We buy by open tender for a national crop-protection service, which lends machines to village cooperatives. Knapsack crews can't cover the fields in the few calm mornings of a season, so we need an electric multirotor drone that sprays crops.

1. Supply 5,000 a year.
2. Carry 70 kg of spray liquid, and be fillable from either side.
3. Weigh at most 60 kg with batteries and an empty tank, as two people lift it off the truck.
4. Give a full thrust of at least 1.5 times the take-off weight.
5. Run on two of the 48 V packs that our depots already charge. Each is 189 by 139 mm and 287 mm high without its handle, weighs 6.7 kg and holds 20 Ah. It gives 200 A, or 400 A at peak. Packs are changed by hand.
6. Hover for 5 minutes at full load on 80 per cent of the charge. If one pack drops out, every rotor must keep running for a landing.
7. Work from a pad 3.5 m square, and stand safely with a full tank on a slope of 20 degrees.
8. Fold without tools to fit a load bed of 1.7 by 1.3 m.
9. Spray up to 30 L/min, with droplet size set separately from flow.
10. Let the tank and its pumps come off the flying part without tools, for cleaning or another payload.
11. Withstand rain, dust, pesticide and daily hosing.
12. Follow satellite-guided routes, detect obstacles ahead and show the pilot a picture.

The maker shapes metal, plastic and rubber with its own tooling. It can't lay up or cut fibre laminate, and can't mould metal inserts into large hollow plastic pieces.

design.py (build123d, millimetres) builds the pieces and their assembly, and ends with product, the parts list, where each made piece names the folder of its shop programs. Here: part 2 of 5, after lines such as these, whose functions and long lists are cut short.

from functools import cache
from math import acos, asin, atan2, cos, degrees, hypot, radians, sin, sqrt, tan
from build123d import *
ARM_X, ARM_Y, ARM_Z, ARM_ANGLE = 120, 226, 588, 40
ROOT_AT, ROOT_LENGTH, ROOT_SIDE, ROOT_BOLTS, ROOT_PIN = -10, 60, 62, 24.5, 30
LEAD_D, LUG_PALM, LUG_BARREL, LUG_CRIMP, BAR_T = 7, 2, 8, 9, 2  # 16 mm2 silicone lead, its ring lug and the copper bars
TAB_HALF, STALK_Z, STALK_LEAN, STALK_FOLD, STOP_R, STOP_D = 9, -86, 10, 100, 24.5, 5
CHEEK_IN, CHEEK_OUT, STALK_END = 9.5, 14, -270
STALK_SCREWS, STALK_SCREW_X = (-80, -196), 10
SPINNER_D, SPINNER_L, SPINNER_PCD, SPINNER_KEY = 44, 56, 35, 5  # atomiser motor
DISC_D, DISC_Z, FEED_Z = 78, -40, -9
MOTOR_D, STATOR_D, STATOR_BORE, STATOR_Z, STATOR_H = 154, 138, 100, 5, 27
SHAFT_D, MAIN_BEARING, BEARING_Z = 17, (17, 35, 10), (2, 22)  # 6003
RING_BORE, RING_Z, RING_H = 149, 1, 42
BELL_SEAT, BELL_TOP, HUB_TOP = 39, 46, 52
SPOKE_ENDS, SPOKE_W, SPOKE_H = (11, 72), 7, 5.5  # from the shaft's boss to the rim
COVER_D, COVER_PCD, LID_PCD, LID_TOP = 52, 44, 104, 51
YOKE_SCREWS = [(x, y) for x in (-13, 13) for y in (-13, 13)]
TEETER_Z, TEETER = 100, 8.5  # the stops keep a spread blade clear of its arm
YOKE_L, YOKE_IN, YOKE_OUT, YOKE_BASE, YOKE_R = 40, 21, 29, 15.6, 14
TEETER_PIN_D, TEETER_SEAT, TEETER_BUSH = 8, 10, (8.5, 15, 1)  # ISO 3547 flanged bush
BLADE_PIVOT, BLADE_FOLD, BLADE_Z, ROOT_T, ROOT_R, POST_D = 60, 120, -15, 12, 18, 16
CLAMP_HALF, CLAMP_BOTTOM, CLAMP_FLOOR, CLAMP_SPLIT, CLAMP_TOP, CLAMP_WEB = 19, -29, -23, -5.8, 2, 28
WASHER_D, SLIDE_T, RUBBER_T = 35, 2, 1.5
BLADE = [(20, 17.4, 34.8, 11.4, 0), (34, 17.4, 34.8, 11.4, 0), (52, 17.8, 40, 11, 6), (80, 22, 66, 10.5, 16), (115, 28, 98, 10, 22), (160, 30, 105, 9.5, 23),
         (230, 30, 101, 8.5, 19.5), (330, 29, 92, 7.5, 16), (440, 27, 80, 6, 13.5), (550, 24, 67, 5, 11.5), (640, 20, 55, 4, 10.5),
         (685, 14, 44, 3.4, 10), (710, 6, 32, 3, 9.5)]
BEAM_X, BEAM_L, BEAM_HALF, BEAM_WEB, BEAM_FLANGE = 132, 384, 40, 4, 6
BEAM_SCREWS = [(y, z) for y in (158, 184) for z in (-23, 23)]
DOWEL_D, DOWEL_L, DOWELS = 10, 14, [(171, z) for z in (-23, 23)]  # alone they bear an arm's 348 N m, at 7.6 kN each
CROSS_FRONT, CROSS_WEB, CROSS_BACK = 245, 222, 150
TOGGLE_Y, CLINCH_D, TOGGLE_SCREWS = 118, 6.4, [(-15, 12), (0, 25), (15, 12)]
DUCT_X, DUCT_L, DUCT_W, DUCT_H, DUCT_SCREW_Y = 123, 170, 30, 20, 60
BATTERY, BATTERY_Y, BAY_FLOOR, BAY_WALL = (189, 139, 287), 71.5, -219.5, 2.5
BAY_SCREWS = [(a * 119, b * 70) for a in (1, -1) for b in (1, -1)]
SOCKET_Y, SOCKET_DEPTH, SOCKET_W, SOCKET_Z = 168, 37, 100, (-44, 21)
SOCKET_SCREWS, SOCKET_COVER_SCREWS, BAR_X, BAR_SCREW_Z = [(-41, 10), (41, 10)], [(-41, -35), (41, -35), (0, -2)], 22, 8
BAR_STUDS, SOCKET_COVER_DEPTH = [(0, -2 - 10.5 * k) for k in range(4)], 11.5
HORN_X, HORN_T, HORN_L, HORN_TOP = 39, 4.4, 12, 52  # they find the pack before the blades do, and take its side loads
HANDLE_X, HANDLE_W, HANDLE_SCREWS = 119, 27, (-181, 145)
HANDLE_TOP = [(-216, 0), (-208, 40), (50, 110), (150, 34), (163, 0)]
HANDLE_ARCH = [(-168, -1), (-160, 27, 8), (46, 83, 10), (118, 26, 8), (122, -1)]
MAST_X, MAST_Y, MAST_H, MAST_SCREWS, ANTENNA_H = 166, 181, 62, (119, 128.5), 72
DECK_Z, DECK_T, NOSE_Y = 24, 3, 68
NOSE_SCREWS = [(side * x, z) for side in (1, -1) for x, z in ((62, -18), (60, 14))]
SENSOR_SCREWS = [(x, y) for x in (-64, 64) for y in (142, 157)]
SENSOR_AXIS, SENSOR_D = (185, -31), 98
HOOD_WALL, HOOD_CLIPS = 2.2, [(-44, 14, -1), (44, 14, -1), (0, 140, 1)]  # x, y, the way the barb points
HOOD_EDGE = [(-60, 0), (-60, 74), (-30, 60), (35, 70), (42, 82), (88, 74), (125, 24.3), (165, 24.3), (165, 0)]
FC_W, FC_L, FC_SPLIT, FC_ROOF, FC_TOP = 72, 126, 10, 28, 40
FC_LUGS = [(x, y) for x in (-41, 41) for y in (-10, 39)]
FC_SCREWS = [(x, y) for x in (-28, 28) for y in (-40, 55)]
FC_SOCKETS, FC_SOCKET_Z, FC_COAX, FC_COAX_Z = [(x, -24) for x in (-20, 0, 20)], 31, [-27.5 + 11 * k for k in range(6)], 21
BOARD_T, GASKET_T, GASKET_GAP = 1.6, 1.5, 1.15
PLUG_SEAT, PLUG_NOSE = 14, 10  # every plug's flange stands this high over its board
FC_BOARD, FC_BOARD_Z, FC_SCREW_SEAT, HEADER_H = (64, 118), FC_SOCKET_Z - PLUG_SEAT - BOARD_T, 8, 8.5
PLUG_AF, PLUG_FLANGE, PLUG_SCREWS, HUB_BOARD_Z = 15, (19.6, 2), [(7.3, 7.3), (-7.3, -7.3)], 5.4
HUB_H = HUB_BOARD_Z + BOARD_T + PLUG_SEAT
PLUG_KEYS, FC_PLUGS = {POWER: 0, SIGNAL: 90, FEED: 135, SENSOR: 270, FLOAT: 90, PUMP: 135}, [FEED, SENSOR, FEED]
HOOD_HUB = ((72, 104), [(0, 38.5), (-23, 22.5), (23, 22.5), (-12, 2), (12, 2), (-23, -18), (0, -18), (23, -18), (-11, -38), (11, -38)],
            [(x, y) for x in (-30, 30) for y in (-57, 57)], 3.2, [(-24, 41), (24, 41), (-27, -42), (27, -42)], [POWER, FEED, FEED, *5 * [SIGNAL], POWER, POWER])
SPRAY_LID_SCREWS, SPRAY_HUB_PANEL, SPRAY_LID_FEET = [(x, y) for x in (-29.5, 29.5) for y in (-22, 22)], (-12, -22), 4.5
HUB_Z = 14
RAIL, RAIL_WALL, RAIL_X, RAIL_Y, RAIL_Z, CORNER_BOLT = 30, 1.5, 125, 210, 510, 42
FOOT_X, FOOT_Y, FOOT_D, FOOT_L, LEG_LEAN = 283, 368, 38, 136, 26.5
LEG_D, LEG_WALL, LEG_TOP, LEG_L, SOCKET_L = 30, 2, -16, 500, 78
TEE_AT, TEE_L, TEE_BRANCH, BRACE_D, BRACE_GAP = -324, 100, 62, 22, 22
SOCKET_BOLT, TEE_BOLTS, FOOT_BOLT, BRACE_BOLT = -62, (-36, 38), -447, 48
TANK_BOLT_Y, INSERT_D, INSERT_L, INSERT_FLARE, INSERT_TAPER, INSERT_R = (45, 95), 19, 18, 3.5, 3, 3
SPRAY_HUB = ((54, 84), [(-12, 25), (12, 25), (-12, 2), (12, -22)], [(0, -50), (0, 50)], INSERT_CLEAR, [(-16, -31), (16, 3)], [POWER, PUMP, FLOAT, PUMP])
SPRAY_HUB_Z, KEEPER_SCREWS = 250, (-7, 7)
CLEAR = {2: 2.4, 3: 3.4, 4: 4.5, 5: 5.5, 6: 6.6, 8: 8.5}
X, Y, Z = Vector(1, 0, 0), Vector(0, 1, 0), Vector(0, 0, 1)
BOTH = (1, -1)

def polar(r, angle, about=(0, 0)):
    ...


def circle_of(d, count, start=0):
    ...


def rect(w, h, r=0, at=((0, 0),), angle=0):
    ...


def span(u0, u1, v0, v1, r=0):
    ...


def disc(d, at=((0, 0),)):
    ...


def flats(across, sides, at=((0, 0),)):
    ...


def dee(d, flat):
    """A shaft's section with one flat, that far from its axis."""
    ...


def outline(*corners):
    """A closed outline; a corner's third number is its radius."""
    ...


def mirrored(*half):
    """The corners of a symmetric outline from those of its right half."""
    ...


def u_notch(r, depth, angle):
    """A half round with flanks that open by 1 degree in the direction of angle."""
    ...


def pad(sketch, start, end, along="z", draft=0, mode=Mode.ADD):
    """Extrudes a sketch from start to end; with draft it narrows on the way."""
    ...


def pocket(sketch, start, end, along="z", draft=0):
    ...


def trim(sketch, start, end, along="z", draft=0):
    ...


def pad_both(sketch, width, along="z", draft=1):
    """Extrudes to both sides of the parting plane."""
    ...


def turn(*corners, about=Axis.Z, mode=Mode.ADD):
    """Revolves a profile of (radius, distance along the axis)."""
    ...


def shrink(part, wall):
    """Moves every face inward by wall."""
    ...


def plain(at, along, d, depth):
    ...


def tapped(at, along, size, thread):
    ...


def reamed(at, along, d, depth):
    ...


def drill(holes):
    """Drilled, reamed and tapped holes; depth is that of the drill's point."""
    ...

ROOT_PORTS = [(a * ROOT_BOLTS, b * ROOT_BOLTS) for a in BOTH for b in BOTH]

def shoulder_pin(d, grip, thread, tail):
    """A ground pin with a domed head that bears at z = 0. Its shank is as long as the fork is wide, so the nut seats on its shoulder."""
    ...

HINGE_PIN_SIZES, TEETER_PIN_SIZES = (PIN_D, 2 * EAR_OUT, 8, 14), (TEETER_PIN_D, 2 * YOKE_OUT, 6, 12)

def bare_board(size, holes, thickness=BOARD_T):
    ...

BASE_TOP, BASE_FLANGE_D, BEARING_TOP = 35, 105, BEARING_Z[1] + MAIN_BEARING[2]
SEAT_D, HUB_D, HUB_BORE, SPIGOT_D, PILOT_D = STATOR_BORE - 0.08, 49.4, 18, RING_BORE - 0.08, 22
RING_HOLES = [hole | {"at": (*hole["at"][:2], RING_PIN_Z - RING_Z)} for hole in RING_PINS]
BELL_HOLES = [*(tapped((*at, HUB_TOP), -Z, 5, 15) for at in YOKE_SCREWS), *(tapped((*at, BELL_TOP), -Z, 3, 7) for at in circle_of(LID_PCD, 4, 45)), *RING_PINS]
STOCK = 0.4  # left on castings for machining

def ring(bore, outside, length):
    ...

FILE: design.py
def make_bearing_cover():
    with BuildPart() as p:
        turn((0, -4.2), (16, -4.2), (18, -2.2), (COVER_D / 2, -2.2), (COVER_D / 2, 0), (17.4, 0), (17.3, BEARING_Z[0]), (15.3, BEARING_Z[0]), (15, -2.2), (0, -2.2))
        pocket(disc(CLEAR[3], circle_of(COVER_PCD, 4)), -3, 0)
    return p.part


SHAFT_END, SHAFT_SEAT_D, CIRCLIP_GROOVE = -1.5, HUB_BORE + 0.03, (16.2, 1.1)  # DIN 471 17x1


def make_motor_shaft():
    r, seat, groove, head = SHAFT_D / 2, SHAFT_SEAT_D / 2, CIRCLIP_GROOVE[0] / 2, PILOT_D / 2 - 0.05
    z1 = BEARING_Z[0] + 0.1
    z0 = z1 - CIRCLIP_GROOVE[1]
    with BuildPart() as p:
        turn((0, SHAFT_END), (r - 0.5, SHAFT_END), (r, SHAFT_END + 0.5), (r, z0), (groove, z0), (groove, z1), (r, z1), (r, BEARING_TOP + 0.5),
             (seat, BEARING_TOP + 2), (seat, HUB_TOP), (head, HUB_TOP), (head, HUB_TOP + 3), (0, HUB_TOP + 3))
    return p.part


def motor_bell_casting():
    r = MOTOR_D / 2
    with BuildPart() as p:
        turn((r - 6.2, BELL_TOP), (r + 0.5, BELL_TOP), (r + 0.4, RING_Z + RING_H - STOCK), (SPIGOT_D / 2 + 0.5, RING_Z + RING_H - STOCK), (SPIGOT_D / 2 + 0.4, BELL_SEAT), (r - 6, BELL_SEAT))
        turn((0, HUB_TOP + STOCK), (24.9, HUB_TOP + STOCK), (25, BELL_TOP), (12.6, BELL_TOP), (12.3, BASE_TOP), (11, BEARING_TOP + 0.4), (11, BEARING_TOP - STOCK), (0, BEARING_TOP - STOCK))
        for k in range(8):
            pad(rect(SPOKE_ENDS[1] - SPOKE_ENDS[0], SPOKE_W, 0, [polar(sum(SPOKE_ENDS) / 2, 45 * k)], 45 * k), BELL_TOP, BELL_TOP - SPOKE_H, draft=2)
        pad(disc(9.4, YOKE_SCREWS), BELL_TOP, BELL_SEAT, draft=2)
        pocket(disc(HUB_BORE - 0.6), BEARING_TOP - STOCK, HUB_TOP + STOCK, draft=1)
    return p.part


def make_motor_bell():
    r, seat = SPIGOT_D / 2, RING_Z + RING_H
    with BuildPart() as p:
        add(motor_bell_casting())
        turn((r - 1, BELL_SEAT - 0.5), (r, BELL_SEAT + 0.5), (r, seat), (MOTOR_D / 2, seat), (MOTOR_D / 2, 50), (80, 50), (80, BELL_SEAT - 0.5), mode=Mode.SUBTRACT)
        turn((0, 30), (14, 30), (14, BEARING_TOP), (HUB_BORE / 2, BEARING_TOP), (HUB_BORE / 2, HUB_TOP - 0.6), (HUB_BORE / 2 + 0.6, HUB_TOP), (30, HUB_TOP), (30, 55), (0, 55), mode=Mode.SUBTRACT)
        turn((HUB_D / 2, 55), (HUB_D / 2, BELL_TOP + 0.3), (28, BELL_TOP + 0.3), (28, 55), mode=Mode.SUBTRACT)
        drill(BELL_HOLES)
    return p.part


def make_rotor_ring():
    r, bore = MOTOR_D / 2, RING_BORE / 2
    with BuildPart() as p:
        turn((bore, 0), (r, 0), (r, RING_H - 0.3), (r - 0.3, RING_H), (bore + 0.6, RING_H), (bore, RING_H - 0.6))
        drill(RING_HOLES)
    return p.part


def make_cooling_cover():
    with BuildPart() as p:
        pad(disc(MOTOR_D), LID_TOP - 2, LID_TOP)
        chamfer(p.edges().group_by(Axis.Z)[-1], 0.8)
        for k in range(24):  # fan vanes
            pad(rect(32, 1.6, 0, [polar(60, 15 * k + 7.5)], 15 * k + 7.5), LID_TOP - 2, BELL_TOP, draft=2)
        pad(disc(7, circle_of(LID_PCD, 4, 45)), LID_TOP - 2, BELL_TOP, draft=2)
        pocket(disc(50.4), BELL_TOP, LID_TOP)
        pocket(disc(12, circle_of(2 * BLADE_PIVOT, 2)), BELL_TOP, LID_TOP)
        pocket(disc(CLEAR[3], circle_of(LID_PCD, 4, 45)), BELL_TOP, LID_TOP)
    return p.part


def make_stator():
    with BuildPart() as p:
        add(ring(STATOR_BORE, STATOR_D, STATOR_H))
        with PolarLocations(61, 36):
            with Locations((0, 0, STATOR_H / 2)):
                Box(12, 8.4, STATOR_H + 7)  # coils
        with PolarLocations(STATOR_D / 2, 36, 5):
            Box(4, 2, 2 * STATOR_H, mode=Mode.SUBTRACT)
    return p.part


def make_magnet_ring():
    with BuildPart() as p:
        add(ring(STATOR_D + 1.6, RING_BORE - 0.1, STATOR_H))
        with PolarLocations(STATOR_D / 2 + 1, 42):
            Box(6, 1.5, 2 * STATOR_H, mode=Mode.SUBTRACT)
    return p.part


# Rotor head

YOKE_FOOT = HUB_TOP - TEETER_Z
YOKE_CHEEK = [(-YOKE_L / 2 - 1, YOKE_FOOT + YOKE_BASE - 3), (-11.2, YOKE_R, 13), (11.2, YOKE_R, 13), (YOKE_L / 2 + 1, YOKE_FOOT + YOKE_BASE - 3)]
YOKE_SEAT, YOKE_COUNTERBORE = YOKE_FOOT + 8, 9.5
BLADE_POSTS = [(side * BLADE_PIVOT, 0) for side in BOTH]
BARREL_D, BARREL_HALF, WEB_IN = 23, YOKE_IN - 2.1, 15
CLAMP_L = 2 * (BLADE_PIVOT + CLAMP_HALF)
YOKE_SECTION = mirrored((0, YOKE_FOOT), (YOKE_OUT, YOKE_FOOT), (YOKE_OUT, YOKE_R + 1), (YOKE_IN, YOKE_R + 1), (YOKE_IN, YOKE_FOOT + YOKE_BASE))[1:]


def make_yoke():
    with BuildPart() as p:
        pad(outline(*YOKE_SECTION), -YOKE_L / 2, YOKE_L / 2, "x")
        trim(outline((-YOKE_L, YOKE_FOOT - 5), *YOKE_CHEEK, (YOKE_L, YOKE_FOOT - 5)), -YOKE_OUT, YOKE_OUT, "y")
        pocket(disc(TEETER_PIN_D), -YOKE_OUT, YOKE_OUT, "y")
        pocket(disc(PILOT_D), YOKE_FOOT, YOKE_FOOT + YOKE_BASE)
        pocket(disc(CLEAR[5], YOKE_SCREWS), YOKE_FOOT, YOKE_SEAT)
        pocket(disc(YOKE_COUNTERBORE, YOKE_SCREWS), YOKE_SEAT, YOKE_FOOT + YOKE_BASE)
    return p.part


def make_teeter_pin():
    return shoulder_pin(*TEETER_PIN_SIZES)


def upper_clamp_forging():
    plate = rect(CLAMP_L, 2 * CLAMP_HALF - 1, CLAMP_HALF - 1)
    with BuildPart() as p:
        pad(plate, 0, CLAMP_SPLIT - 1, draft=3)
        pad(plate, 0, CLAMP_TOP + 1, draft=3)
        pocket(disc(8, [polar(13, 60 * k + 30, post) for post in BLADE_POSTS for k in range(6)]), CLAMP_TOP + 1, 0.5, draft=10)
        with BuildPart():  # ridge
            pad(rect(100, 26), 0, 14, draft=7)
            trim(outline((-46, 0), (-46, 2), (0, 14, 20), (46, 2), (46, 0)), -20, 20, "y")
        for side in BOTH:
            with BuildPart():  # barrel for the teeter bearings
                pad(disc(BARREL_D), -25, 25, "y")
                trim(rect(40, 2 * BARREL_HALF + 3), 0, side * 15, draft=3)
    return p.part


def make_upper_clamp():
    with BuildPart() as p:
        add(upper_clamp_forging())
        for side in BOTH:
            pocket(span(side * (WEB_IN - 2), side * CLAMP_L, -30, 30), CLAMP_SPLIT, -20)
            pocket(rect(60, 60), side * BARREL_HALF, side * 30, "y")
        pocket(disc(TEETER_SEAT), -30, 30, "y")
        pocket(disc(8.2, BLADE_POSTS), CLAMP_SPLIT, CLAMP_TOP)
        pocket(disc(15, BLADE_POSTS), CLAMP_TOP, 10)
    return p.part


POST_FIT_D = POST_D - 0.1


def lower_clamp_forging():
    with BuildPart() as p:
        pad(rect(CLAMP_L + 2, 2 * CLAMP_HALF + 2, CLAMP_HALF), CLAMP_BOTTOM, CLAMP_FLOOR + 1, draft=3)
        pad(disc(POST_D + 3.5, BLADE_POSTS), CLAMP_FLOOR + 1, CLAMP_SPLIT + 1, draft=3)
        for side in BOTH:  # webs; their corners stop the folded blades
            pad(span(side * (WEB_IN + 4), side * (CLAMP_WEB + 3), -CLAMP_HALF - 0.3, CLAMP_HALF + 0.3, 2), CLAMP_FLOOR + 1, CLAMP_SPLIT + 1, draft=3)
    return p.part


def make_lower_clamp():
    with BuildPart() as p:
        add(lower_clamp_forging())
        pocket(rect(2 * CLAMP_L, 60), CLAMP_SPLIT, 5)
        for side in BOTH:
            pocket(span(side * CLAMP_WEB, side * CLAMP_L, -30, 30), CLAMP_FLOOR, 5)
        pad(disc(POST_FIT_D, BLADE_POSTS), CLAMP_FLOOR, CLAMP_SPLIT)
        chamfer(p.edges().filter_by(GeomType.CIRCLE).group_by(Axis.Z)[-1].filter_by(lambda e: e.radius > 5), 0.5)
        pocket(disc(8, BLADE_POSTS), CLAMP_BOTTOM, CLAMP_SPLIT)
    return p.part


def make_slide_washer():
    return ring(POST_D + 0.1, WASHER_D, SLIDE_T)


def make_rubber_washer():
    return ring(POST_D + 0.1, WASHER_D, RUBBER_T)


def aerofoil(x, lead, chord, thick, pitch):
    """Points round a cambered section, which is a full oval at the shank."""
    shank, points = min(max((80 - x) / 46, 0), 1), []
    for k in range(24):
        t = radians(15 * k - 90)
        s = (1 - cos(t)) / 2
        foil = (0.85 + (thick / 2 - 0.85) * 2.6 * sqrt(s) * (1 - s)) * abs(sin(t)) ** 0.2
        half = (shank * thick / 2 * abs(sin(t)) ** 0.5 + (1 - shank) * foil) * (0 if k % 12 == 6 else 1 if sin(t) > 0 else -1)
        y, z = lead - chord * s, half + (1 - shank) * 0.12 * chord * s * (1 - s)
        points.append(Vector(x, y, z).rotate(Axis.X, pitch))
    return points


def make_blade_ccw():
    """Carbon and epoxy laminate, whose fibres run round a bonded steel bush. At 2000 rpm it pulls 6.3 kN: 120 MPa at the eye, with bending, of 600."""
    with BuildPart() as p:
        add(Solid.make_loft([Wire([Edge.make_spline(aerofoil(*row), periodic=True, parameters=list(range(25)))]) for row in BLADE]))
        pad_both(outline((-ROOT_R, -ROOT_R, ROOT_R - 0.5), (42, -ROOT_R, 3), (42, ROOT_R, 3), (-ROOT_R, ROOT_R, ROOT_R - 0.5)), ROOT_T, draft=1.5)
        pocket(disc(POST_D), -ROOT_T, ROOT_T)
    return p.part


def make_blade_cw():
    with BuildPart() as p:
        mirror(make_blade_ccw(), Plane.XZ)
    return p.part


# Spray stalk and atomiser

STALK_THROAT = -52
STALK_OUTSIDE = [(21, STALK_THROAT + 3), (21, -120), (19, -124), (19, -160), (26, -195), (26, STALK_END)]
STALK_INSIDE = [(18.5, STALK_THROAT - 3), (18.5, -119), (16.5, -123), (16.5, -160.5), (23.5, -195.5), (23.5, STALK_END - 1)]
STALK_RIBS, STALK_CABLE_Z = (-228, -238, -262), -66
DRIP_LOOP_X, DRIP_LOOP_Z = (60, 34), -106  # the cable's loop gives the length that the folded stalk takes
HOSE_DROP, HOSE_BOW, HOSE_RUN = -73, [(47, 51, -43), (-57, 28, -59)], -180  # so does the hose's bow beside the pivot


def stalk_room():
    with BuildPart() as p:
        turn((0, STALK_INSIDE[0][1]), *STALK_INSIDE, (0, STALK_END - 1))
        trim(span(-30, 30, STALK_END - 5, STALK_THROAT - 3.2), 0, 30, "y", 1)
        pad(span(-40, 40, STALK_THROAT, 40), 0, CHEEK_IN, "y", 1)
        with BuildPart():
            turn((0, STALK_THROAT + 19.5), (17.6, STALK_THROAT + 1.9), (17.6, STALK_THROAT - 1), (0, STALK_THROAT - 1))
            trim(span(-30, 30, STALK_THROAT, 0), 0, 30, "y", 1)
    return p.part


def make_stalk_shell():
    """One of two like halves."""
    screws, pilots = ([(side * STALK_SCREW_X, z) for z in STALK_SCREWS] for side in BOTH)
    with BuildPart() as p:
        with BuildPart() as skin:
            turn((0, STALK_THROAT + 24), *STALK_OUTSIDE, (0, STALK_END))
            trim(span(-30, 30, STALK_END + 0.2, 0), 0, 30, "y", 0.6)
        pad(outline(*mirrored((30.5, 30, 29), (30.5, -14, 25), (16, -62))), CHEEK_IN, CHEEK_OUT, "y", 3)
        add(stalk_room(), mode=Mode.SUBTRACT)
        with BuildPart():
            pad(disc(10.6, screws), 26, 0, "y", 0.6)
            pad(disc(6.6, pilots), 26, 0, "y", 0.6)
            pad(rect(49, 2.4, 0, [(0, z) for z in STALK_RIBS]), 25, 0, "y", 0.6)
            add(skin.part, mode=Mode.INTERSECT)
        pocket(disc(SPINNER_D), STALK_END, STALK_END + SPINNER_L)
        pocket(rect(SPINNER_KEY + 0.1, 5, 0, [(0, STALK_RIBS[0])]), 20, SPINNER_D / 2 + 1.2, "y")
        pocket(disc(6.6, screws), 26, 3, "y", 0.6)
        pocket(disc(3.2, screws), 0, 3, "y")
        pocket(disc(2.3, pilots), 0, 9, "y")
        pocket(disc(6, [(0, STALK_CABLE_Z)]), -25, 25, "x")
        pocket(disc(6.2), CHEEK_IN, CHEEK_OUT, "y")
        with BuildSketch(mode=Mode.PRIVATE) as track:  # for the stop pin
            with BuildLine(mode=Mode.PRIVATE) as arc:
                CenterArc((0, 0), STOP_R, -90 - STALK_FOLD / 2 + 0.5, STALK_FOLD - 1)
            SlotArc(arc.edge(), STOP_D + 0.4)
        pocket(track.sketch, CHEEK_IN, CHEEK_IN + 2.7, "y")
    return p.part


ATOMISER_HOLES = [{**plain((27, 0, FEED_Z), -X, 9, 21), "tap": 10, "pitch": 1, "tap_depth": 9}]
ATOMISER_SCREWS = circle_of(SPINNER_PCD, 3, 60)


def atomiser_body_moulding():
    with BuildPart() as p:
        turn((3.5, 0), (26, 0), (25.6, -27), (23.4, -27), (23, -3), (12.9, -3), (12.5, -31), (10.4, -31), (10, -3), (3.5, -3))
        with BuildPart():  # inlet
            pad(span(11.5, 27.1, -7.6, 7.6), 0, -20, draft=0.6)
            trim(u_notch(7.2, 12, 90).moved(Location((0, FEED_Z))), 0, 30, "x")
        pocket(disc(8.4, [(0, FEED_Z)]), 28, 8, "x", 0.6)
        pocket(disc(CLEAR[3], ATOMISER_SCREWS), -3, 0)
        pocket(rect(11, 10, 1, [(18, 0)]), 0, -2, draft=2)
    return p.part


def make_atomiser_body():
    with BuildPart() as p:
        add(atomiser_body_moulding())
        drill(ATOMISER_HOLES)
    return p.part


def make_spray_disc():
    r = DISC_D / 2
    with BuildPart() as p:
        turn((0, 0), (r, 0), (r - 0.1, 2.5), (7, 2.5), (5.8, 5), (5.5, 14), (0, 14))
        for k in range(24):  # vanes between the channels
            pad(rect(23, 1.5, 0, [polar(r - 12.5, 15 * k)], 15 * k), 2.5, 8, draft=2)
        turn((20, 8.1), (r + 1, 3.5), (r + 1, 9), (20, 9), mode=Mode.SUBTRACT)
        pocket(dee(6.22, 2.61), 14, 3, draft=0.55)
        pocket(disc(CLEAR[3]), 3, 0, draft=1)
    return p.part


def make_atomiser_motor():
    with BuildPart() as p:
        pad(disc(SPINNER_D), 0, SPINNER_L - 6)
        pad(disc(SPINNER_D + 2.4), STALK_RIBS[1] + 1.3 - STALK_END, STALK_RIBS[0] - 1.3 - STALK_END)
        pad(rect(SPINNER_D + 2.2, SPINNER_KEY), STALK_RIBS[0] - 2 - STALK_END, STALK_RIBS[0] + 2 - STALK_END)
        pad(rect(2, 28, 0, [(x, 0) for x in (-14, -10, -6, 6, 10, 14)]), SPINNER_L - 6, SPINNER_L)
        pocket(disc(6.1), 0, 30)
        pocket(disc(3, ATOMISER_SCREWS), 0, 9)
    return p.part


def make_atomiser_shaft():
    with BuildPart() as p:
        pad(disc(6), DISC_Z + 14, 29.9)
        pad(dee(6, 2.5), DISC_Z + 3, DISC_Z + 14)
        pocket(disc(3), DISC_Z + 3, DISC_Z + 11)
    return p.part


def make_elbow():
    with BuildPart() as p:
        pad(disc(10), -7, 0, "x")
        pad(flats(14, 6), 0, 16, "x")
        turn((0, 0), (5, 0), (5, 18), (5.6, 18), (4.8, 25), (0, 25), about=Axis((9, 0, 0), Z))
        pocket(disc(7), -7, 12, "x")
        pocket(disc(7.6, [(9, 0)]), -2, 25)
    return p.part


# Centre frame

def arm_point(u, v=0):
    """A place in the plan: u along the front right arm, v to its left."""
    return polar(v, ARM_ANGLE + 90, polar(u, ARM_ANGLE, (ARM_X, ARM_Y)))


CROSS_HALF, CROSS_WING = BEAM_HALF - BEAM_FLANGE - 0.2, 9.5
CROSS_NOTCH = mirrored((117, CROSS_BACK - 20), (116, 176, 4), (90, 206, 4))
CROSS_HOLES = [
    *(tapped((side * BEAM_X, y, z), -side * X, 5, 13) for y, z in BEAM_SCREWS for side in BOTH),
    *(reamed((side * BEAM_X, y, z), -side * X, DOWEL_D - 0.02, DOWEL_L + 1) for y, z in DOWELS for side in BOTH),
    *(tapped((side * arm_point(ROOT_AT, v)[0], arm_point(ROOT_AT, v)[1], z), (-side * cos(radians(ARM_ANGLE)), -sin(radians(ARM_ANGLE)), 0), 6, 12)
      for v, z in ROOT_PORTS for side in BOTH),
    *(tapped((x, CROSS_FRONT, z), -Y, 5, 18) for x, z in NOSE_SCREWS),
    *(tapped((x, SOCKET_Y + SOCKET_DEPTH, z), Y, 4, 11) for x, z in SOCKET_SCREWS)]


def crossbeam_room():
    with BuildPart() as p:
        pad(rect(2 * BEAM_X - 9, 2 * CROSS_HALF - 5, 2), CROSS_BACK, CROSS_FRONT, "y", 0.75)
        trim(outline(*mirrored((140, CROSS_BACK), arm_point(ROOT_AT - CROSS_WING, -50), arm_point(ROOT_AT - CROSS_WING, 36), (78.5, 241.4), (77, CROSS_WEB))), -40, 40)
        for side in BOTH:  # cable ways into the arms
            pad(span(side * 95.5, side * 122, -19.3, 19.3, 6), 188, CROSS_FRONT, "y", 1)
    return p.part

def crossbeam_casting():
    with BuildPart() as p:
        with BuildPart() as skin:
            pad(rect(2 * BEAM_X + 1.8, 2 * CROSS_HALF, 3), CROSS_BACK, CROSS_FRONT, "y", 0.75)
            trim(outline(*mirrored((140, CROSS_BACK), arm_point(ROOT_AT, -40), arm_point(ROOT_AT, 40))), -40, 40)
        add(crossbeam_room(), mode=Mode.SUBTRACT)
        pocket(outline(*CROSS_NOTCH), -40, 40)
        pocket(rect(150, 59.5, 3), CROSS_FRONT, CROSS_WEB + 2.5, "y", 1.5)
        with BuildPart():
            for x in (-50, 0, 50):
                for side in BOTH:  # crossed ribs
                    pad(rect(80, 4, 0, [(x, 0)], side * 56), CROSS_WEB + 2, CROSS_FRONT - 1, "y", 1.5)
            pad(disc(9.8, NOSE_SCREWS), CROSS_WEB + 2, CROSS_FRONT, "y", 1)
            pad(disc(9, SOCKET_SCREWS), CROSS_WEB, SOCKET_Y + SOCKET_DEPTH, "y", 1.5)
            for side in BOTH:  # ribs for the side beams' screws and dowels
                with BuildPart():
                    pad(rect(7, 19, 1, [(side * (BEAM_X - 4.7), z) for _, z in DOWELS]), 199, CROSS_BACK + 1, "y", 0.75)
            add(skin.part, mode=Mode.INTERSECT)
    return p.part


def make_crossbeam():
    with BuildPart() as p:
        add(crossbeam_casting())
        trim(span(-BEAM_X, BEAM_X, 0, 300), -40, 40)
        drill(CROSS_HOLES)
    return p.part


BOSS_Y, BOSS_TIP = RAIL_Y - CORNER_BOLT, 8
BEAM_IN = BEAM_HALF - BEAM_FLANGE
BEAM_SECTION = [(8, -BEAM_HALF), (8, -BEAM_IN), (BEAM_WEB, 2 - BEAM_IN), (BEAM_WEB, BEAM_IN - 2), (8, BEAM_IN), (8, BEAM_HALF), (-19, BEAM_HALF),
                (-19, BEAM_IN), (0, BEAM_IN), (0, -BEAM_IN), (-19, -BEAM_IN), (-19, -BEAM_HALF)]
BEAM_HOLES = [hole for end in BOTH for hole in (
    *(plain((BEAM_WEB, end * y, z), -X, 5.3, 7) for y, z in BEAM_SCREWS),
    *(reamed((BEAM_WEB, end * y, z), -X, DOWEL_D, 9) for y, z in DOWELS),
    *(plain((BEAM_WEB, end * TOGGLE_Y + y, z), -X, CLINCH_D, 7) for y, z in TOGGLE_SCREWS),
    *(tapped((x - BEAM_X, end * y, BEAM_HALF), -Z, 4, 8) for x, y in (*((x, MAST_Y) for x in MAST_SCREWS), (HANDLE_X, HANDLE_SCREWS[1]), BAY_SCREWS[0])),
    tapped((DUCT_X + DUCT_W / 2 - 5 - BEAM_X, end * DUCT_SCREW_Y, -BEAM_HALF), Z, 4, 8),
    plain((RAIL_X - BEAM_X, end * BOSS_Y, -BEAM_HALF), Z, BOSS_TIP + 1, 10))]


def make_side_beam():
    with BuildPart() as p:
        pad(outline(*BEAM_SECTION), -BEAM_L / 2, BEAM_L / 2, "y")
        drill(BEAM_HOLES)
    return p.part


DUCT_SCREWS = [(DUCT_W / 2 - 5, end * DUCT_SCREW_Y) for end in BOTH]


def duct_room():
    with BuildPart() as p:
        pad(rect(DUCT_W - 4, DUCT_L + 80), 0, 2 - DUCT_H, draft=1)
        for x, y in DUCT_SCREWS:
            pocket(span(x - 6.5, x + 14, y - 7.5, y + 7.5, 4), 2 - DUCT_H, 0, draft=1)
    return p.part


def make_cable_duct():
    with BuildPart() as p:
        pad(rect(DUCT_W, DUCT_L), 0, -DUCT_H, draft=1)
        add(duct_room(), mode=Mode.SUBTRACT)
        for x, y in DUCT_SCREWS:
            pocket(span(x - 4.6, x + 12, y - 5.5, y + 5.5, 3), -DUCT_H, -2, draft=1)
        pocket(disc(CLEAR[4], DUCT_SCREWS), -2, 0)
    return p.part


BAY_TOP = BEAM_HALF + 3.5
BAY_MOUTH = (BATTERY[0] + 7, 2 * BATTERY_Y + BATTERY[1] + 7)
BAY_SIDE_WINDOWS, BAY_END_WINDOWS = (104, 180, 12, [(-BATTERY_Y, -85), (BATTERY_Y, -85)]), (140, 125, 12, [(0, -112)])
BAY_NOTCH = mirrored((48, SOCKET_Z[1] - 1, 2), (50, BAY_TOP + 9))


def bay_room():
    with BuildPart() as p:
        pad(rect(*BAY_MOUTH, 12), BAY_TOP, BAY_FLOOR, draft=0.6)
    return p.part


def make_battery_bay():
    w, l = (size + 2 * BAY_WALL for size in BAY_MOUTH)
    with BuildPart() as p:
        pad(rect(w, l, 12 + BAY_WALL), BAY_TOP, BAY_FLOOR - BAY_WALL, draft=0.6)
        pad(rect(w + 8, l + 8, 18), BEAM_HALF, BAY_TOP)
        pad(rect(2 * BAY_SCREWS[0][0] + 14, 2 * BAY_SCREWS[0][1] + 70, 8), BEAM_HALF, BAY_TOP)
        for side in BOTH:
            with BuildPart():  # gussets under the rim
                pad(rect(14, 2.6, 0, [(side * 105, y) for y in (-100, -60, -20, 20, 60, 100)]), BEAM_HALF, 8, draft=0.6)
                trim(outline((side * 98.5, 9), (side * 111.5, BEAM_HALF), (side * 98.5, BEAM_HALF)), -110, 110, "y")
        add(bay_room(), mode=Mode.SUBTRACT)
        pad(rect(BATTERY[0] + 4, 3), BAY_FLOOR, BAY_FLOOR + 40, draft=0.6)
        pocket(rect(140, 92, 14, [(0, -BATTERY_Y), (0, BATTERY_Y)]), BAY_FLOOR, BAY_FLOOR - BAY_WALL)
        for side in BOTH:
            pocket(rect(*BAY_SIDE_WINDOWS), side * 94, side * 104, "x")
            pocket(rect(*BAY_END_WINDOWS), side * 138, side * 160, "y")
        pocket(outline(*BAY_NOTCH), -160, 160, "y")
        pocket(disc(CLEAR[4], BAY_SCREWS), BEAM_HALF, BAY_TOP)
    return p.part


BAR_W, BLADE_W, BLADE_TOP, CONTACT_W = 22, 18, 40, 10
BAR_OUTLINE = mirrored((BAR_W / 2, -40.5, 2), (BAR_W / 2, SOCKET_Z[1] - 3, 1), (BLADE_W / 2, SOCKET_Z[1] - 3, 0.9), (BLADE_W / 2, BLADE_TOP, 3))
BARS = [(side * BAR_X, BAR_SCREW_Z) for side in BOTH]


def make_socket_shell():
    z0, z1 = SOCKET_Z
    back = SOCKET_DEPTH - 3
    with BuildPart() as p:
        pad(span(-SOCKET_W / 2, SOCKET_W / 2, z0, z1, 5), SOCKET_DEPTH, 0, "y", 0.6)
        pocket(span(2.5 - SOCKET_W / 2, SOCKET_W / 2 - 2.5, z0 + 2.5, z1 - 2.5, 3), 0, back, "y", 0.6)
        pad(disc(9.5, BARS), back, BAR_T, "y", 0.6)
        pad(disc(7, SOCKET_COVER_SCREWS), back, 0, "y", 0.6)
        pocket(disc(3.4, BARS), BAR_T, 14, "y", 0.6)
        pocket(disc(2.4, SOCKET_COVER_SCREWS), 0, 14, "y", 0.6)
        pocket(disc(5, BARS) + disc(3.8, SOCKET_COVER_SCREWS), SOCKET_DEPTH, 16, "y", 0.6)
        pocket(rect(BLADE_W + 0.4, 8, 0, [(x, z1) for x, _ in BARS]), 0, BAR_T + 0.1, "y")
        pocket(rect(CONTACT_W + 0.2, 8, 0, [(0, z1)]), 0, BAR_T + 0.1, "y")
        for x in (-HORN_X, HORN_X):
            with BuildPart():  # guide horn
                for end in (0, HORN_L):
                    pad(outline(*((x + u, z) for u, z in mirrored((HORN_T / 2, z1 - 2), (HORN_T / 2, BLADE_TOP + 2), (0.7, HORN_TOP)))), HORN_L / 2, end, "y", 0.6)
                trim(outline((0, 0), (0, BLADE_TOP + 2), (3, HORN_TOP + 1), (HORN_L - 3, HORN_TOP + 1), (HORN_L, BLADE_TOP + 2), (HORN_L, 0)), -SOCKET_W, SOCKET_W, "x")
            for end in (0, SOCKET_DEPTH):
                pad(span(x - 3.5, x + 3.5, z1 - 2, z1 + 0.4), HORN_L / 2, end, "y", 0.6)
        pocket(span(-9, 9, z0 - 5, z0 + 5), 0, 28, "y", 0.6)  # hub cables
        pocket(disc(CLEAR[4], SOCKET_SCREWS), back, SOCKET_DEPTH, "y")
    return p.part


def socket_cover_room():
    half, (z0, z1), floor = SOCKET_W / 2 - 2.9, SOCKET_Z, 2.5 - SOCKET_COVER_DEPTH
    with BuildPart() as p:
        pad(span(-half, half, z0 + 2.9, z1 - 2.9, 2), 0, floor, "y", 1)
        pad(span(-half - 8, half + 8, BAR_STUDS[2][1] - 4, BAR_STUDS[0][1] + 4), 0, -LUG_BARREL, "y", 1)  # ways to the arms
        pad(rect(LUG_BARREL + 1, 12, 0, [(x, z0) for x, _ in BARS]), 0, -LUG_BARREL - 0.4, "y", 1)  # ways for the ties
        pocket(disc(9.4, SOCKET_COVER_SCREWS), floor, 0, "y", 1)
        pocket(span(-1, 1, 0, z1), floor, 0, "y", 1)  # holds the data contact
    return p.part


def make_socket_cover():
    with BuildPart() as p:
        pad(span(0.4 - SOCKET_W / 2, SOCKET_W / 2 - 0.4, SOCKET_Z[0] + 0.4, SOCKET_Z[1] - 0.4, 4.6), 0, -SOCKET_COVER_DEPTH, "y", 1)
        add(socket_cover_room(), mode=Mode.SUBTRACT)
        pocket(disc(6.4, SOCKET_COVER_SCREWS), -SOCKET_COVER_DEPTH, -2.5, "y", 1)
        pocket(disc(3.2, SOCKET_COVER_SCREWS), 0, -2.5, "y")
    return p.part


def make_bus_bar():
    with BuildPart() as p:
        pad(outline(*BAR_OUTLINE), 0, BAR_T)
        pocket(disc(CLEAR[4], [(0, BAR_SCREW_Z)]) + disc(CLINCH_D, BAR_STUDS), 0, BAR_T)
    return p.part


def make_data_contact():
    with BuildPart() as p:
        pad(span(-CONTACT_W / 2, CONTACT_W / 2, 8, BLADE_TOP - 4), 0, BAR_T, "y")
        for z0, z1 in ((8, SOCKET_Z[1] - 2.6), (SOCKET_Z[1] - 0.3, SOCKET_Z[1] + 0.4)):
            pad(span(-CONTACT_W / 2 - 2, CONTACT_W / 2 + 2, z0, z1), 0, 6, "y")
    return p.part


def make_battery():
    """Its plug points to +y."""
    w, l, h = BATTERY
    nose, blades, catch = SOCKET_Z[1] + 0.5 - BAY_FLOOR, SOCKET_Y - BATTERY_Y, BAY_SIDE_WINDOWS[3][0][1] + BAY_SIDE_WINDOWS[1] / 2 - BAY_FLOOR - 0.2
    with BuildPart() as p:
        pad(rect(w, l, 12), 0, h)
        chamfer(p.edges().group_by(Axis.Z)[-1] + p.edges().group_by(Axis.Z)[0], 4)
        pad(span(-45, 45, 0, blades + 18, 6), nose, h - 4)
        slots, guides = [(x, blades + BAR_T / 2) for x in (-BAR_X, 0, BAR_X)], [(side * HORN_X, blades + HORN_L / 2) for side in BOTH]
        pocket(rect(BLADE_W + 1, BAR_T, 0, slots), nose, nose + 22)  # sprung jaws
        pocket(rect(BLADE_W + 3, BAR_T + 2, 0, slots), nose, nose + 1.7, draft=30)
        pocket(rect(HORN_T + 0.3, HORN_L + 0.3, 0, guides), nose, HORN_TOP + 2 - BAY_FLOOR)
        pocket(rect(HORN_T + 4.3, HORN_L + 4.3, 0, guides), nose, nose + 3.4, draft=30)
        pocket(rect(150, 80, 10), h - 5, h)
        pad(outline(*mirrored((70, h - 6), (62, h + 26, 12))) - outline(*mirrored((56, h - 8), (51, h + 14, 6))), -11, 11, "y")
        pad(disc(14, [(0, -52)]), h, h + 1.5)  # power button
        for side in BOTH:
            pocket(rect(90, 4, 1.5, [(0, 60 + 12 * k) for k in range(12)]), side * (w / 2 - 2), side * w, "x")
            pad(outline((side * (w / 2 - 1), catch - 22), (side * (w / 2 + 3.8), catch - 2), (side * (w / 2 + 3.8), catch), (side * (w / 2 - 1), catch)), -15, 15, "y")
    return p.part


def handle_body(wall=0):
    """The handle's outside, or with wall the room in it."""
    (y0, _), *ridge, (y1, _) = HANDLE_TOP
    with BuildPart() as p:
        side = outline((y0 - 4, -20), *((*c, 14) for c in ridge), (y1 + 7, -20))
        pad(offset(side, -wall, mode=Mode.PRIVATE) if wall else side, -20, 20, "x")
        trim(rect(HANDLE_W + 0.4 - 2 * wall, 500), -20, 120, draft=0.6)
        fillet(p.edges().filter_by(lambda e: abs(e.center().X) > 5 and e.center().Z > -10), 8 - wall)
    return p.part


def make_handle():
    feet = [(0, y) for y in HANDLE_SCREWS]
    with BuildPart() as p:
        add(handle_body())
        add(handle_body(3), mode=Mode.SUBTRACT)
        with BuildPart():
            pad(disc(15, feet), 60, 0, draft=0.6)
            pad(rect(HANDLE_W, 3, 0, feet), 60, 0, draft=0.6)
            add(handle_body(1.5), mode=Mode.INTERSECT)
        pocket(rect(50, 500), -30, 0)
        pocket(outline(*HANDLE_ARCH), -20, 20, "x")
        pocket(disc(9.4, feet), 60, 4, draft=0.6)
        pocket(disc(CLEAR[4], feet), 0, 4)
    return p.part


MAST_LOCK = (15.1, 0, MAST_H - 6.5)
MAST_HOLES = [{**plain((0, 0, MAST_H), -Z, 9, 17), "tap": 10, "pitch": 1, "tap_depth": 12.5}, tapped(MAST_LOCK, -X, 3, 11.5)]
MAST_FEET = [(x - MAST_X, 0) for x in MAST_SCREWS]


def antenna_mast_moulding():
    with BuildPart() as p:
        pad(span(MAST_FEET[0][0] - 7, 0, -12, 12, 4), 0, 4, draft=2)
        pad(disc(32), 0, MAST_H, draft=1)
        for side in BOTH:
            with BuildPart():
                pad(span(-52, -6, side * 7.5, side * 10.5), 3, 40, draft=0.6)
                trim(outline((-52, 3), (-6, 3), (-6, 36)), -15, 15, "y")
        turn((0, 0), (13.5, 0), (12.5, MAST_H - 3), (7.4, MAST_H - 3), (7.2, MAST_H - 10), (4.3, MAST_H - 10), (4.1, MAST_H), (0, MAST_H), mode=Mode.SUBTRACT)
        pocket(disc(CLEAR[4], MAST_FEET), 0, 4)
    return p.part


def make_antenna_mast():
    with BuildPart() as p:
        add(antenna_mast_moulding())
        drill(MAST_HOLES)
    return p.part


def make_post_antenna():
    with BuildPart() as p:
        turn((0, -10), (5, -10), (5, 0), (14, 0), (13, ANTENNA_H, 2), (0, ANTENNA_H))
    return p.part


def make_strip_antenna():
    with BuildPart() as p:
        pad(rect(7, 110, 1), 0, -2)
    return p.part


# Nose

HUB_LUGS = [(x, NOSE_Y + y) for x, y in HOOD_HUB[2]]
DECK_LUGS = [(x, NOSE_Y + y) for x, y in FC_LUGS]
DECK_UNDER = DECK_Z - DECK_T
HOOD_PANEL = mirrored((41, 31, 3), (39, 55, 6))


def make_hood_frame():
    w, l = HOOD_HUB[0]
    with BuildPart() as p:
        pad(outline(*mirrored((78, -2), (78, 24, 6), (54, 46, 6), (54, 118, 6), (73, 132, 5), (73, 165, 5))), DECK_Z, DECK_UNDER)
        pad(span(-77, 77, -2, 4.4), DECK_UNDER, -CROSS_HALF, draft=0.6)
        pocket(outline(*mirrored((46, -40), (40, 6, 8))), -3, 6, "y")
        for side in BOTH:
            with BuildPart():
                pad(span(side * 49.6, side * 53.2, 1, 163), DECK_UNDER, -40, draft=0.6)
                trim(outline((0, 25), (0, -33), (40, -33), (128, 2), (162, 18), (162.5, 25)), -60, 60, "x")
        with BuildPart():  # lid of the hub
            pad(rect(w + 0.4, l + 0.4, 4, [(0, NOSE_Y)]), DECK_UNDER, HUB_Z + GASKET_GAP, draft=1)
            pocket(rect(w - 7.4, l - 7.4, 1, [(0, NOSE_Y)]), HUB_Z + GASKET_GAP, DECK_UNDER, draft=0.6)
            pad(hub_lip((w, l)).moved(Location((0, NOSE_Y))), HUB_Z + GASKET_GAP, HUB_Z - 1.5)
        pad(disc(7, HUB_LUGS + DECK_LUGS), DECK_UNDER, HUB_Z, draft=1)
        pocket(disc(2.3, HUB_LUGS + DECK_LUGS), HUB_Z, DECK_Z)
        pocket(rect(11, 4, 0, [(x, y - way * 1) for x, y, way in HOOD_CLIPS]), DECK_UNDER, DECK_Z)
        pocket(disc(CLEAR[4], SENSOR_SCREWS), DECK_UNDER, DECK_Z)
        pocket(disc(CLEAR[5] + 0.1, NOSE_SCREWS), 0, 5, "y", 1)
        pocket(span(-90, 90, -5, 0), -50, 50)
    return p.part


@cache
def hood_body(wall=0):
    """The hood's outside, or with wall the room in it."""
    views = ((outline((158, 0), (148, 65), (70, 95), (-51, 106), (-53, 0)), outline(*mirrored((54, 0), (44, 110))), None, 7),
             (outline((80, 0), (70, 93), (-47, 104), (-49, 0)), outline(*mirrored((80, 0), (76, 82), (36, 106))), outline(*mirrored((90, -60), (90, -12), (42, 66))), 6))
    with BuildPart() as p:
        for side, front, plan, r in views:
            with BuildPart() as lump:
                pad(side, -90, 90, "x")
                trim(front, -60, 170, "y")
                if plan:
                    trim(plan, 0, 110, draft=2)
                fillet(lump.edges(), r)
                shrink(lump.part, wall)
    return p.part


def make_hood():
    with BuildPart() as p:
        add(hood_body())
        add(hood_body(HOOD_WALL), mode=Mode.SUBTRACT)
        pocket(outline(*HOOD_EDGE), -90, 90, "x")
        with BuildPart(mode=Mode.SUBTRACT):  # front panel
            pad(outline(*HOOD_PANEL), 140, 165, "y")
            add(hood_body(0.7), mode=Mode.SUBTRACT)
        for x, y, way in HOOD_CLIPS:
            with BuildPart():
                pad(rect(11, 4.3, 0, [(x, y + way * 0.4)]), 102, DECK_UNDER - 5, draft=0.6)
                add(hood_body(1.2), mode=Mode.INTERSECT)
            pocket(span(y + way * 0.9, y + way * 3, DECK_UNDER - 0.1, DECK_Z + 0.1), x - 6, x + 6, "x")
            pocket(outline((y + way * 2, DECK_UNDER - 0.5), (y + way * 2, DECK_UNDER - 5.5), (y, DECK_UNDER - 5.5)), x - 6, x + 6, "x")
    return p.part


def make_sensor_module():
    y, z = SENSOR_AXIS
    with BuildPart() as p:
        turn((0, -111), (SENSOR_D / 2, -111, 5), (SENSOR_D / 2, 78), (0, 78), about=Axis((0, y, z), X))
        pad(outline((y - 50, z - 30), (y - 30, z - 52), (y + 60, z - 50), (y + 60, z + 38), (y + 22, z + 52), (y - 30, z + 51), (y - 50, z + 30)), 77, 142, "x")
        with BuildPart():  # cooling fins
            pad(rect(90, 3, 0, [(y, z - 36 + 9 * k) for k in range(9)]), 142, 150, "x")
            trim(disc(88, [(y, z)]), 142, 150, "x")
        for lens_z, d in ((z + 15, 32), (z - 25, 26)):  # camera and lamp
            turn((0, 2), (d / 2 - 3, 4), (d / 2, 0), (0, 0), about=Axis((110, y + 60, lens_z), -Y), mode=Mode.SUBTRACT)
        pad(rect(18, 42, 3, [(side * 64, 156) for side in BOTH]), DECK_UNDER - 22, DECK_UNDER)
        pocket(disc(4, SENSOR_SCREWS), DECK_UNDER - 14, DECK_UNDER)
    return p.part


FC_GROOVES, FC_SLOTS, FC_SLOT_Z = [(-57, -16), (-4, 33), (45, 57)], [(-52, -26), (-3, 28)], 16
FC_VENT_Y, FC_VENT_D, FC_MEMBRANE = FC_SLOTS[1][1] + 4, 2, (7.6, 0.3)  # the barometer breathes through the left front dimple and a membrane behind it


def make_computer_base():
    rim = FC_SPLIT - GASKET_GAP
    with BuildPart() as p:
        pad(rect(FC_W, FC_L, 5), 0, rim, draft=1.5)
        pad(rect(2 * FC_LUGS[-1][0] + 8, 8, 3.9, [(0, y) for _, y in FC_LUGS[:2]]), 0, 2.5)
        pocket(rect(FC_W - 6.4, FC_L - 6.4, 3), rim, 2, draft=3)
        pad(rect(14.5, 14.5, 3, FC_SCREWS), 2, rim, draft=3)
        pad(disc(9.2, FC_SCREWS), rim, FC_SPLIT + 0.5, draft=3)
        pad(disc(6.6, FC_SCREWS), FC_SPLIT, FC_BOARD_Z, draft=3)
        pocket(disc(3.2, FC_LUGS), 0, 2.5)
        pocket(disc(7.2, FC_SCREWS), 0, FC_SCREW_SEAT, draft=3)
        pocket(disc(CLEAR[3] + 0.4, FC_SCREWS), FC_BOARD_Z, FC_SCREW_SEAT, draft=2)
        for side in BOTH:
            for y0, y1 in FC_GROOVES:  # between the side ribs
                pocket(rect(y1 - y0, 1.8, 0, [((y0 + y1) / 2, z) for z in (2.9, 6.1)]), side * (FC_W / 2 - 1.3), side * FC_W, "x")
    return p.part


FC_HOLES = [*(tapped((*at, FC_BOARD_Z + BOARD_T), Z, 3, 8) for at in FC_SCREWS), *({**plain((x, 0.3 - FC_L / 2, FC_COAX_Z), Y, 5.5, 7), "tap": 6, "pitch": 0.5, "tap_depth": 4.5} for x in FC_COAX),
            *(tapped((x + side * u, y + v, FC_SOCKET_Z), -Z, 2, 4.7) for x, y in FC_SOCKETS for u, v in PLUG_SCREWS for side in BOTH),
            *(plain((x, 0.6 - FC_L / 2, FC_ROOF + 2.5), Y, 3, 4) for x in (-27.5, 0, 27.5)), plain((1 - FC_W / 2, FC_VENT_Y, FC_SLOT_Z), X, FC_VENT_D, 3)]


def computer_case_casting():
    with BuildPart() as p:
        pad(rect(FC_W, FC_L, 5), FC_SPLIT, FC_ROOF, draft=1.5)
        with BuildPart():
            pad(rect(2, FC_L - 4, 0, [(-32.5 + 5 * k, 0) for k in range(14)]), FC_ROOF, FC_TOP, draft=1.5)
            trim(outline((-58, FC_ROOF), (-53, FC_ROOF + 5), (-37, FC_ROOF + 5), (-36, FC_ROOF)) + outline((-12, FC_ROOF), (-11.5, FC_TOP - 3), (-8, FC_TOP), (44, FC_TOP), (57, FC_ROOF)), -40, 40, "x")
        pad(rect(66, 20, 2, [FC_SOCKETS[1]]), FC_ROOF, FC_SOCKET_Z, draft=2)
        pad(span(-33.9, -6.2, 24, 52, 2), FC_ROOF, FC_TOP + 0.5, draft=2)  # cap over the inertial sensors
        pad(span(-31, 31, -62.4, -56.5, 1), FC_ROOF, FC_ROOF + 5.5, draft=1.5)  # brow over the antenna sockets
        pad(span(4, 23, 48, 59, 1), FC_ROOF, FC_ROOF + 4, draft=2)  # land with four dimples
        pocket(disc(2.2, [(7.5 + 4 * k, 55.5) for k in range(4)]), FC_ROOF + 4, FC_ROOF + 2.5, draft=5)
        pocket(rect(FC_W - 4.5, FC_L - 6, 3), FC_SPLIT, FC_ROOF - 2, draft=1.5)
        pocket(span(-31.5, -8.5, 26.5, 49, 1), FC_ROOF - 2, FC_TOP - 1.5, draft=2)
        pad(disc(7.2, FC_SCREWS), FC_ROOF - 2, FC_BOARD_Z + BOARD_T, draft=2)
        pad(rect(60, 19.6, 2, [FC_SOCKETS[1]]), FC_ROOF - 2, FC_SOCKET_Z - 7, draft=3)
        for at, kind in zip(FC_SOCKETS, FC_PLUGS):
            pocket(socket_hole(at, kind), FC_SOCKET_Z - 7, FC_SOCKET_Z, draft=0.6)
        for side in BOTH:
            for y0, y1 in FC_SLOTS:
                pocket(rect(y1 - y0, 3.4, 0.5, [((y0 + y1) / 2, FC_SLOT_Z)]) + disc(3, [(y1 + 4, FC_SLOT_Z)]), side * (FC_W / 2 - 1), side * FC_W, "x")
    return p.part


def make_computer_case():
    with BuildPart() as p:
        add(computer_case_casting())
        drill(FC_HOLES)
    return p.part


def make_computer_board():
    return bare_board(FC_BOARD, FC_SCREWS)


def make_vent_membrane():
    with BuildPart() as p:
        pad(disc(FC_MEMBRANE[0]), 0, FC_MEMBRANE[1])
    return p.part


def make_coax_socket():
    with BuildPart() as p:
        pad(disc(6), -4, 0)
        pad(rect(8, 8, 1), 0, 3)
        pad(disc(7), 3, 11)
    return p.part


def hub_outline(size, lugs, hole):
    with BuildSketch() as s:
        add(rect(*size, 4))
        for x, y in lugs:
            add(span(x - hole / 2 - 2.6, x + hole / 2 + 2.6, 0, y + (hole / 2 + 2.6) * (1 if y > 0 else -1), hole / 2 + 2.4))
    return s.sketch


def socket_hole(at, kind):
    return flats(PLUG_AF, 8, [at]) - rect(2.4, 2, 0, [polar(PLUG_AF / 2, PLUG_KEYS[kind], at)], PLUG_KEYS[kind])


def plug_screws(sockets):
    return [(x + u, y + v) for x, y in sockets for u, v in PLUG_SCREWS]


def hub_case(size, sockets, lugs, hole, screws, plugs):
    with BuildPart() as p:
        pad(hub_outline(size, lugs, hole), 0, 2.5)
        pad(rect(*size, 4), 2.5, HUB_H, draft=1)
        pocket(rect(size[0] - 4, size[1] - 4, 2), 0, HUB_H - 2.5, draft=1)
        pad(disc(6.4, screws), HUB_H - 2.5, HUB_BOARD_Z + BOARD_T, draft=1)
        pocket(disc(2.3, screws), HUB_BOARD_Z, HUB_H - 5)
        pad(disc(4.6, plug_screws(sockets)), HUB_H - 2.5, HUB_H - 6.5, draft=1)
        pocket(disc(1.75, plug_screws(sockets)), HUB_H, HUB_H - 5.2)
        for at, kind in zip(sockets, plugs):
            pocket(socket_hole(at, kind), HUB_H - 2.5, HUB_H)
        pocket(disc(hole, lugs), 0, 2.5)
    return p.part


def make_hood_hub_case():
    with BuildPart() as p:
        add(hub_case(*HOOD_HUB))
        pocket(disc(8, HOOD_HUB[4][:2]), HUB_H, HUB_H - 0.8)
    return p.part


def make_spray_hub_case():
    with BuildPart() as p:
        add(hub_case(*SPRAY_HUB))
        pad(disc(7, SPRAY_LID_SCREWS), 0, 10, draft=1)
        pocket(disc(2.3, SPRAY_LID_SCREWS), 0, 8)
        pad(rect(18, 18, 1.5, [SPRAY_HUB_PANEL]), HUB_H, HUB_H + 0.6)  # blank in a spare socket's place
        pocket(disc(2, [polar(9, 45 + 90 * k, SPRAY_HUB_PANEL) for k in range(4)]), HUB_H + 0.6, HUB_H - 0.4)
    return p.part


def hub_lip(size):
    return rect(size[0] - 4.4, size[1] - 4.4, 2) - rect(size[0] - 7.4, size[1] - 7.4, 1)


def make_spray_hub_lid():
    size, _, lugs, hole, *_ = SPRAY_HUB
    with BuildPart() as p:
        pad(hub_outline(size, lugs, hole) + disc(7.4, SPRAY_LID_SCREWS), -2.5, 0)
        pad(disc(10, lugs), -2.5, -SPRAY_LID_FEET)
        pocket(rect(size[0] + 0.6, size[1] + 0.6, 4.3) - rect(size[0] - 6, size[1] - 6, 1.5), 0, -GASKET_GAP)
        pad(hub_lip(size), -GASKET_GAP, 1.5)
        pocket(disc(hole, lugs) + disc(3.2, SPRAY_LID_SCREWS), -SPRAY_LID_FEET, 0)
    return p.part


HOOD_HUB_GASKET, SPRAY_HUB_GASKET, FC_GASKET = (*HOOD_HUB[0], 4, 2.1), (*SPRAY_HUB[0], 4, 2.1), (FC_W - 0.6, FC_L - 0.6, 4.7, 2.8)


def gasket(w, l, r, width):
    with BuildPart() as p:
        pad(rect(w, l, r) - rect(w - 2 * width, l - 2 * width, r - width), 0, GASKET_T)
    return p.part


def make_hood_hub_gasket():
    return gasket(*HOOD_HUB_GASKET)


def make_spray_hub_gasket():
    return gasket(*SPRAY_HUB_GASKET)


def make_computer_gasket():
    return gasket(*FC_GASKET)


def hub_board_size(hub):
    return hub[0][0] - 7, hub[0][1] - 7


def make_hood_hub_board():
    return bare_board(hub_board_size(HOOD_HUB), HOOD_HUB[4])


def make_spray_hub_board():
    return bare_board(hub_board_size(SPRAY_HUB), SPRAY_HUB[4])


def make_plug(kind):
    side, thick = PLUG_FLANGE
    with BuildPart() as p:
        pad(flats(PLUG_AF + 0.8, 8), -PLUG_NOSE, 0)
        chamfer(p.edges().group_by(Axis.Z)[0], 1)
        pocket(rect(2.2, 1.8, 0, [polar(PLUG_AF / 2, PLUG_KEYS[kind])], PLUG_KEYS[kind]), -PLUG_NOSE, 0)
        pad(rect(side, side, 2), 0, thick)
        turn((0, thick), (7, thick), (7, 4, 1), (4.5, 5), (4, 8), (0, 8))
        pocket(rect(10, 10, 1), -PLUG_NOSE, -0.5)
        pocket(disc(5), -0.5, 8)
        pocket(disc(CLEAR[2], PLUG_SCREWS), 0, thick)
    return p.part


# Spray module: frame and legs

RAIL_UNDER, RAIL_TOP = RAIL_Z - RAIL / 2, RAIL_Z + RAIL / 2
KEEPER_Z, RAIL_SLEEVE = -7, (6.3, 9.5, RAIL)
LONG_RAIL_HOLES = [hole for end in BOTH for hole in (*(plain((0, end * y, RAIL / 2), -Z, RAIL_SLEEVE[1], RAIL + 5) for y in (BOSS_Y, *TANK_BOLT_Y)),
                                                     *(plain((RAIL / 2, end * TOGGLE_Y + y, KEEPER_Z), -X, RAIL_SLEEVE[1], RAIL + 5) for y in KEEPER_SCREWS))]
CROSS_RAIL_HOLES = [plain((0, end * (RAIL_X - CORNER_BOLT), RAIL / 2), -Z, RAIL_SLEEVE[1], RAIL + 5) for end in BOTH]


def rail(half, holes):
    """Mitred box tube along y; +x is the frame's outside."""
    with BuildPart() as p:
        pad(rect(RAIL, RAIL, 2) - rect(RAIL - 2 * RAIL_WALL, RAIL - 2 * RAIL_WALL, 0.5), -half - RAIL, half + RAIL, "y")
        trim(outline((-RAIL, RAIL - half), (RAIL, -half - RAIL), (RAIL, half + RAIL), (-RAIL, half - RAIL)), -RAIL, RAIL)
        drill(holes)
    return p.part


def make_long_rail():
    return rail(RAIL_Y, LONG_RAIL_HOLES)


def make_cross_rail():
    return rail(RAIL_X, CROSS_RAIL_HOLES)


def make_rail_sleeve():  # keeps a bolt from crushing the rail
    return ring(*RAIL_SLEEVE)


BOSS_H, BOSS_AF = ARM_Z - BEAM_HALF - RAIL_TOP, 13
BOSS_HOLES = [tapped((0, 0, 0), Z, 6, 14)]


def make_locating_boss():
    with BuildPart() as p:
        pad(flats(BOSS_AF, 6), 0, BOSS_H)
        turn((0, BOSS_H), (BOSS_TIP / 2, BOSS_H), (BOSS_TIP / 2, BOSS_H + 4), (BOSS_TIP / 2 - 1.5, BOSS_H + 5.5), (0, BOSS_H + 5.5))
        drill(BOSS_HOLES)
    return p.part


# Leg pieces have z up along the leg, from where it meets the frame's underside.
LEG_RUN = (RAIL_UNDER - FOOT_D / 2) * tan(radians(LEG_LEAN)) / sqrt(2)
LEG_X, LEG_Y = FOOT_X - LEG_RUN, FOOT_Y - LEG_RUN
FOOT_AT = -(RAIL_UNDER - FOOT_D / 2) / cos(radians(LEG_LEAN))
BRACE_RISE = degrees(asin(sin(radians(LEG_LEAN)) / sqrt(2)))
BRACE_TURN = degrees(atan2(1, cos(radians(LEG_LEAN))))
BRACE_WAY = Vector(cos(radians(BRACE_RISE)), 0, sin(radians(BRACE_RISE)))
SOCKET_FACE = Plane((0, 0, 0), X.rotate(Axis.Y, LEG_LEAN), Z.rotate(Axis.Y, LEG_LEAN))
SOCKET_FLANGE, LEG_SLEEVE_D, LEG_SEAT = 6, 38, LEG_D + 0.2
SOCKET_EARS = [((2 * (RAIL_X - LEG_X) - CORNER_BOLT) / sqrt(2), side * CORNER_BOLT / sqrt(2)) for side in BOTH]
SOCKET_HOLES = [*(plain(SOCKET_FACE.from_local_coords(at), -SOCKET_FACE.z_dir, CLEAR[6], SOCKET_FLANGE + 3) for at in SOCKET_EARS),
                *(plain((*polar(LEG_SLEEVE_D / 2, 90 + side * BRACE_TURN), SOCKET_BOLT), (*polar(-1, 90 + side * BRACE_TURN), 0), CLEAR[5], LEG_SLEEVE_D + 3) for side in BOTH)]
LEG_HOLES = [plain((0, LEG_D / 2, z), -Y, CLEAR[5], LEG_D + 3) for z in (SOCKET_BOLT, *(TEE_AT + z for z in TEE_BOLTS), FOOT_BOLT)]
BRACE_L = 2 * round(LEG_Y - TEE_AT * sin(radians(LEG_LEAN)) / sqrt(2) - BRACE_GAP)
BRACE_HOLES = [plain((end * (LEG_Y - TEE_AT * sin(radians(LEG_LEAN)) / sqrt(2) - BRACE_BOLT), BRACE_D / 2, 0), -Y, CLEAR[5], BRACE_D + 3) for end in BOTH]


def leg_socket_casting():
    with BuildPart() as p:
        with BuildPart():
            pad(outline((33, -9, 5), (33, 9, 5), (-12, 46, 9), (-30, 30, 7), (-30, -30, 7), (-12, -46, 9)), 20, -30, draft=1.5)
            extrude(SOCKET_FACE * rect(120, 120), -SOCKET_FLANGE, mode=Mode.INTERSECT)
        with BuildPart():
            pad(disc(LEG_SLEEVE_D + 1.7), 20, -SOCKET_L, draft=0.6)
            with BuildPart():
                pad(span(15, 34, -2.5, 2.5), 0, -60, draft=0.75)
                trim(outline((15, 0), (32, 0), (31.5, -20), (15, -60)), -5, 5, "y")
            extrude(SOCKET_FACE * rect(120, 120), 50, mode=Mode.SUBTRACT)
        pocket(disc(LEG_D - 0.5), -SOCKET_L, LEG_TOP - STOCK, draft=0.8)
        pocket(disc(LEG_D + 1), 12, LEG_TOP + 3.5, draft=2)
    return p.part


def make_leg_socket():
    with BuildPart() as p:
        add(leg_socket_casting())
        r = LEG_SEAT / 2
        turn((0, -SOCKET_L), (r + 0.5, -SOCKET_L), (r, 0.5 - SOCKET_L), (r, LEG_TOP), (0, LEG_TOP), mode=Mode.SUBTRACT)
        drill(SOCKET_HOLES)
    return p.part


def make_leg():
    with BuildPart() as p:
        pad(disc(LEG_D) - disc(LEG_D - 2 * LEG_WALL), LEG_TOP, LEG_TOP - LEG_L)
        drill(LEG_HOLES)
    return p.part
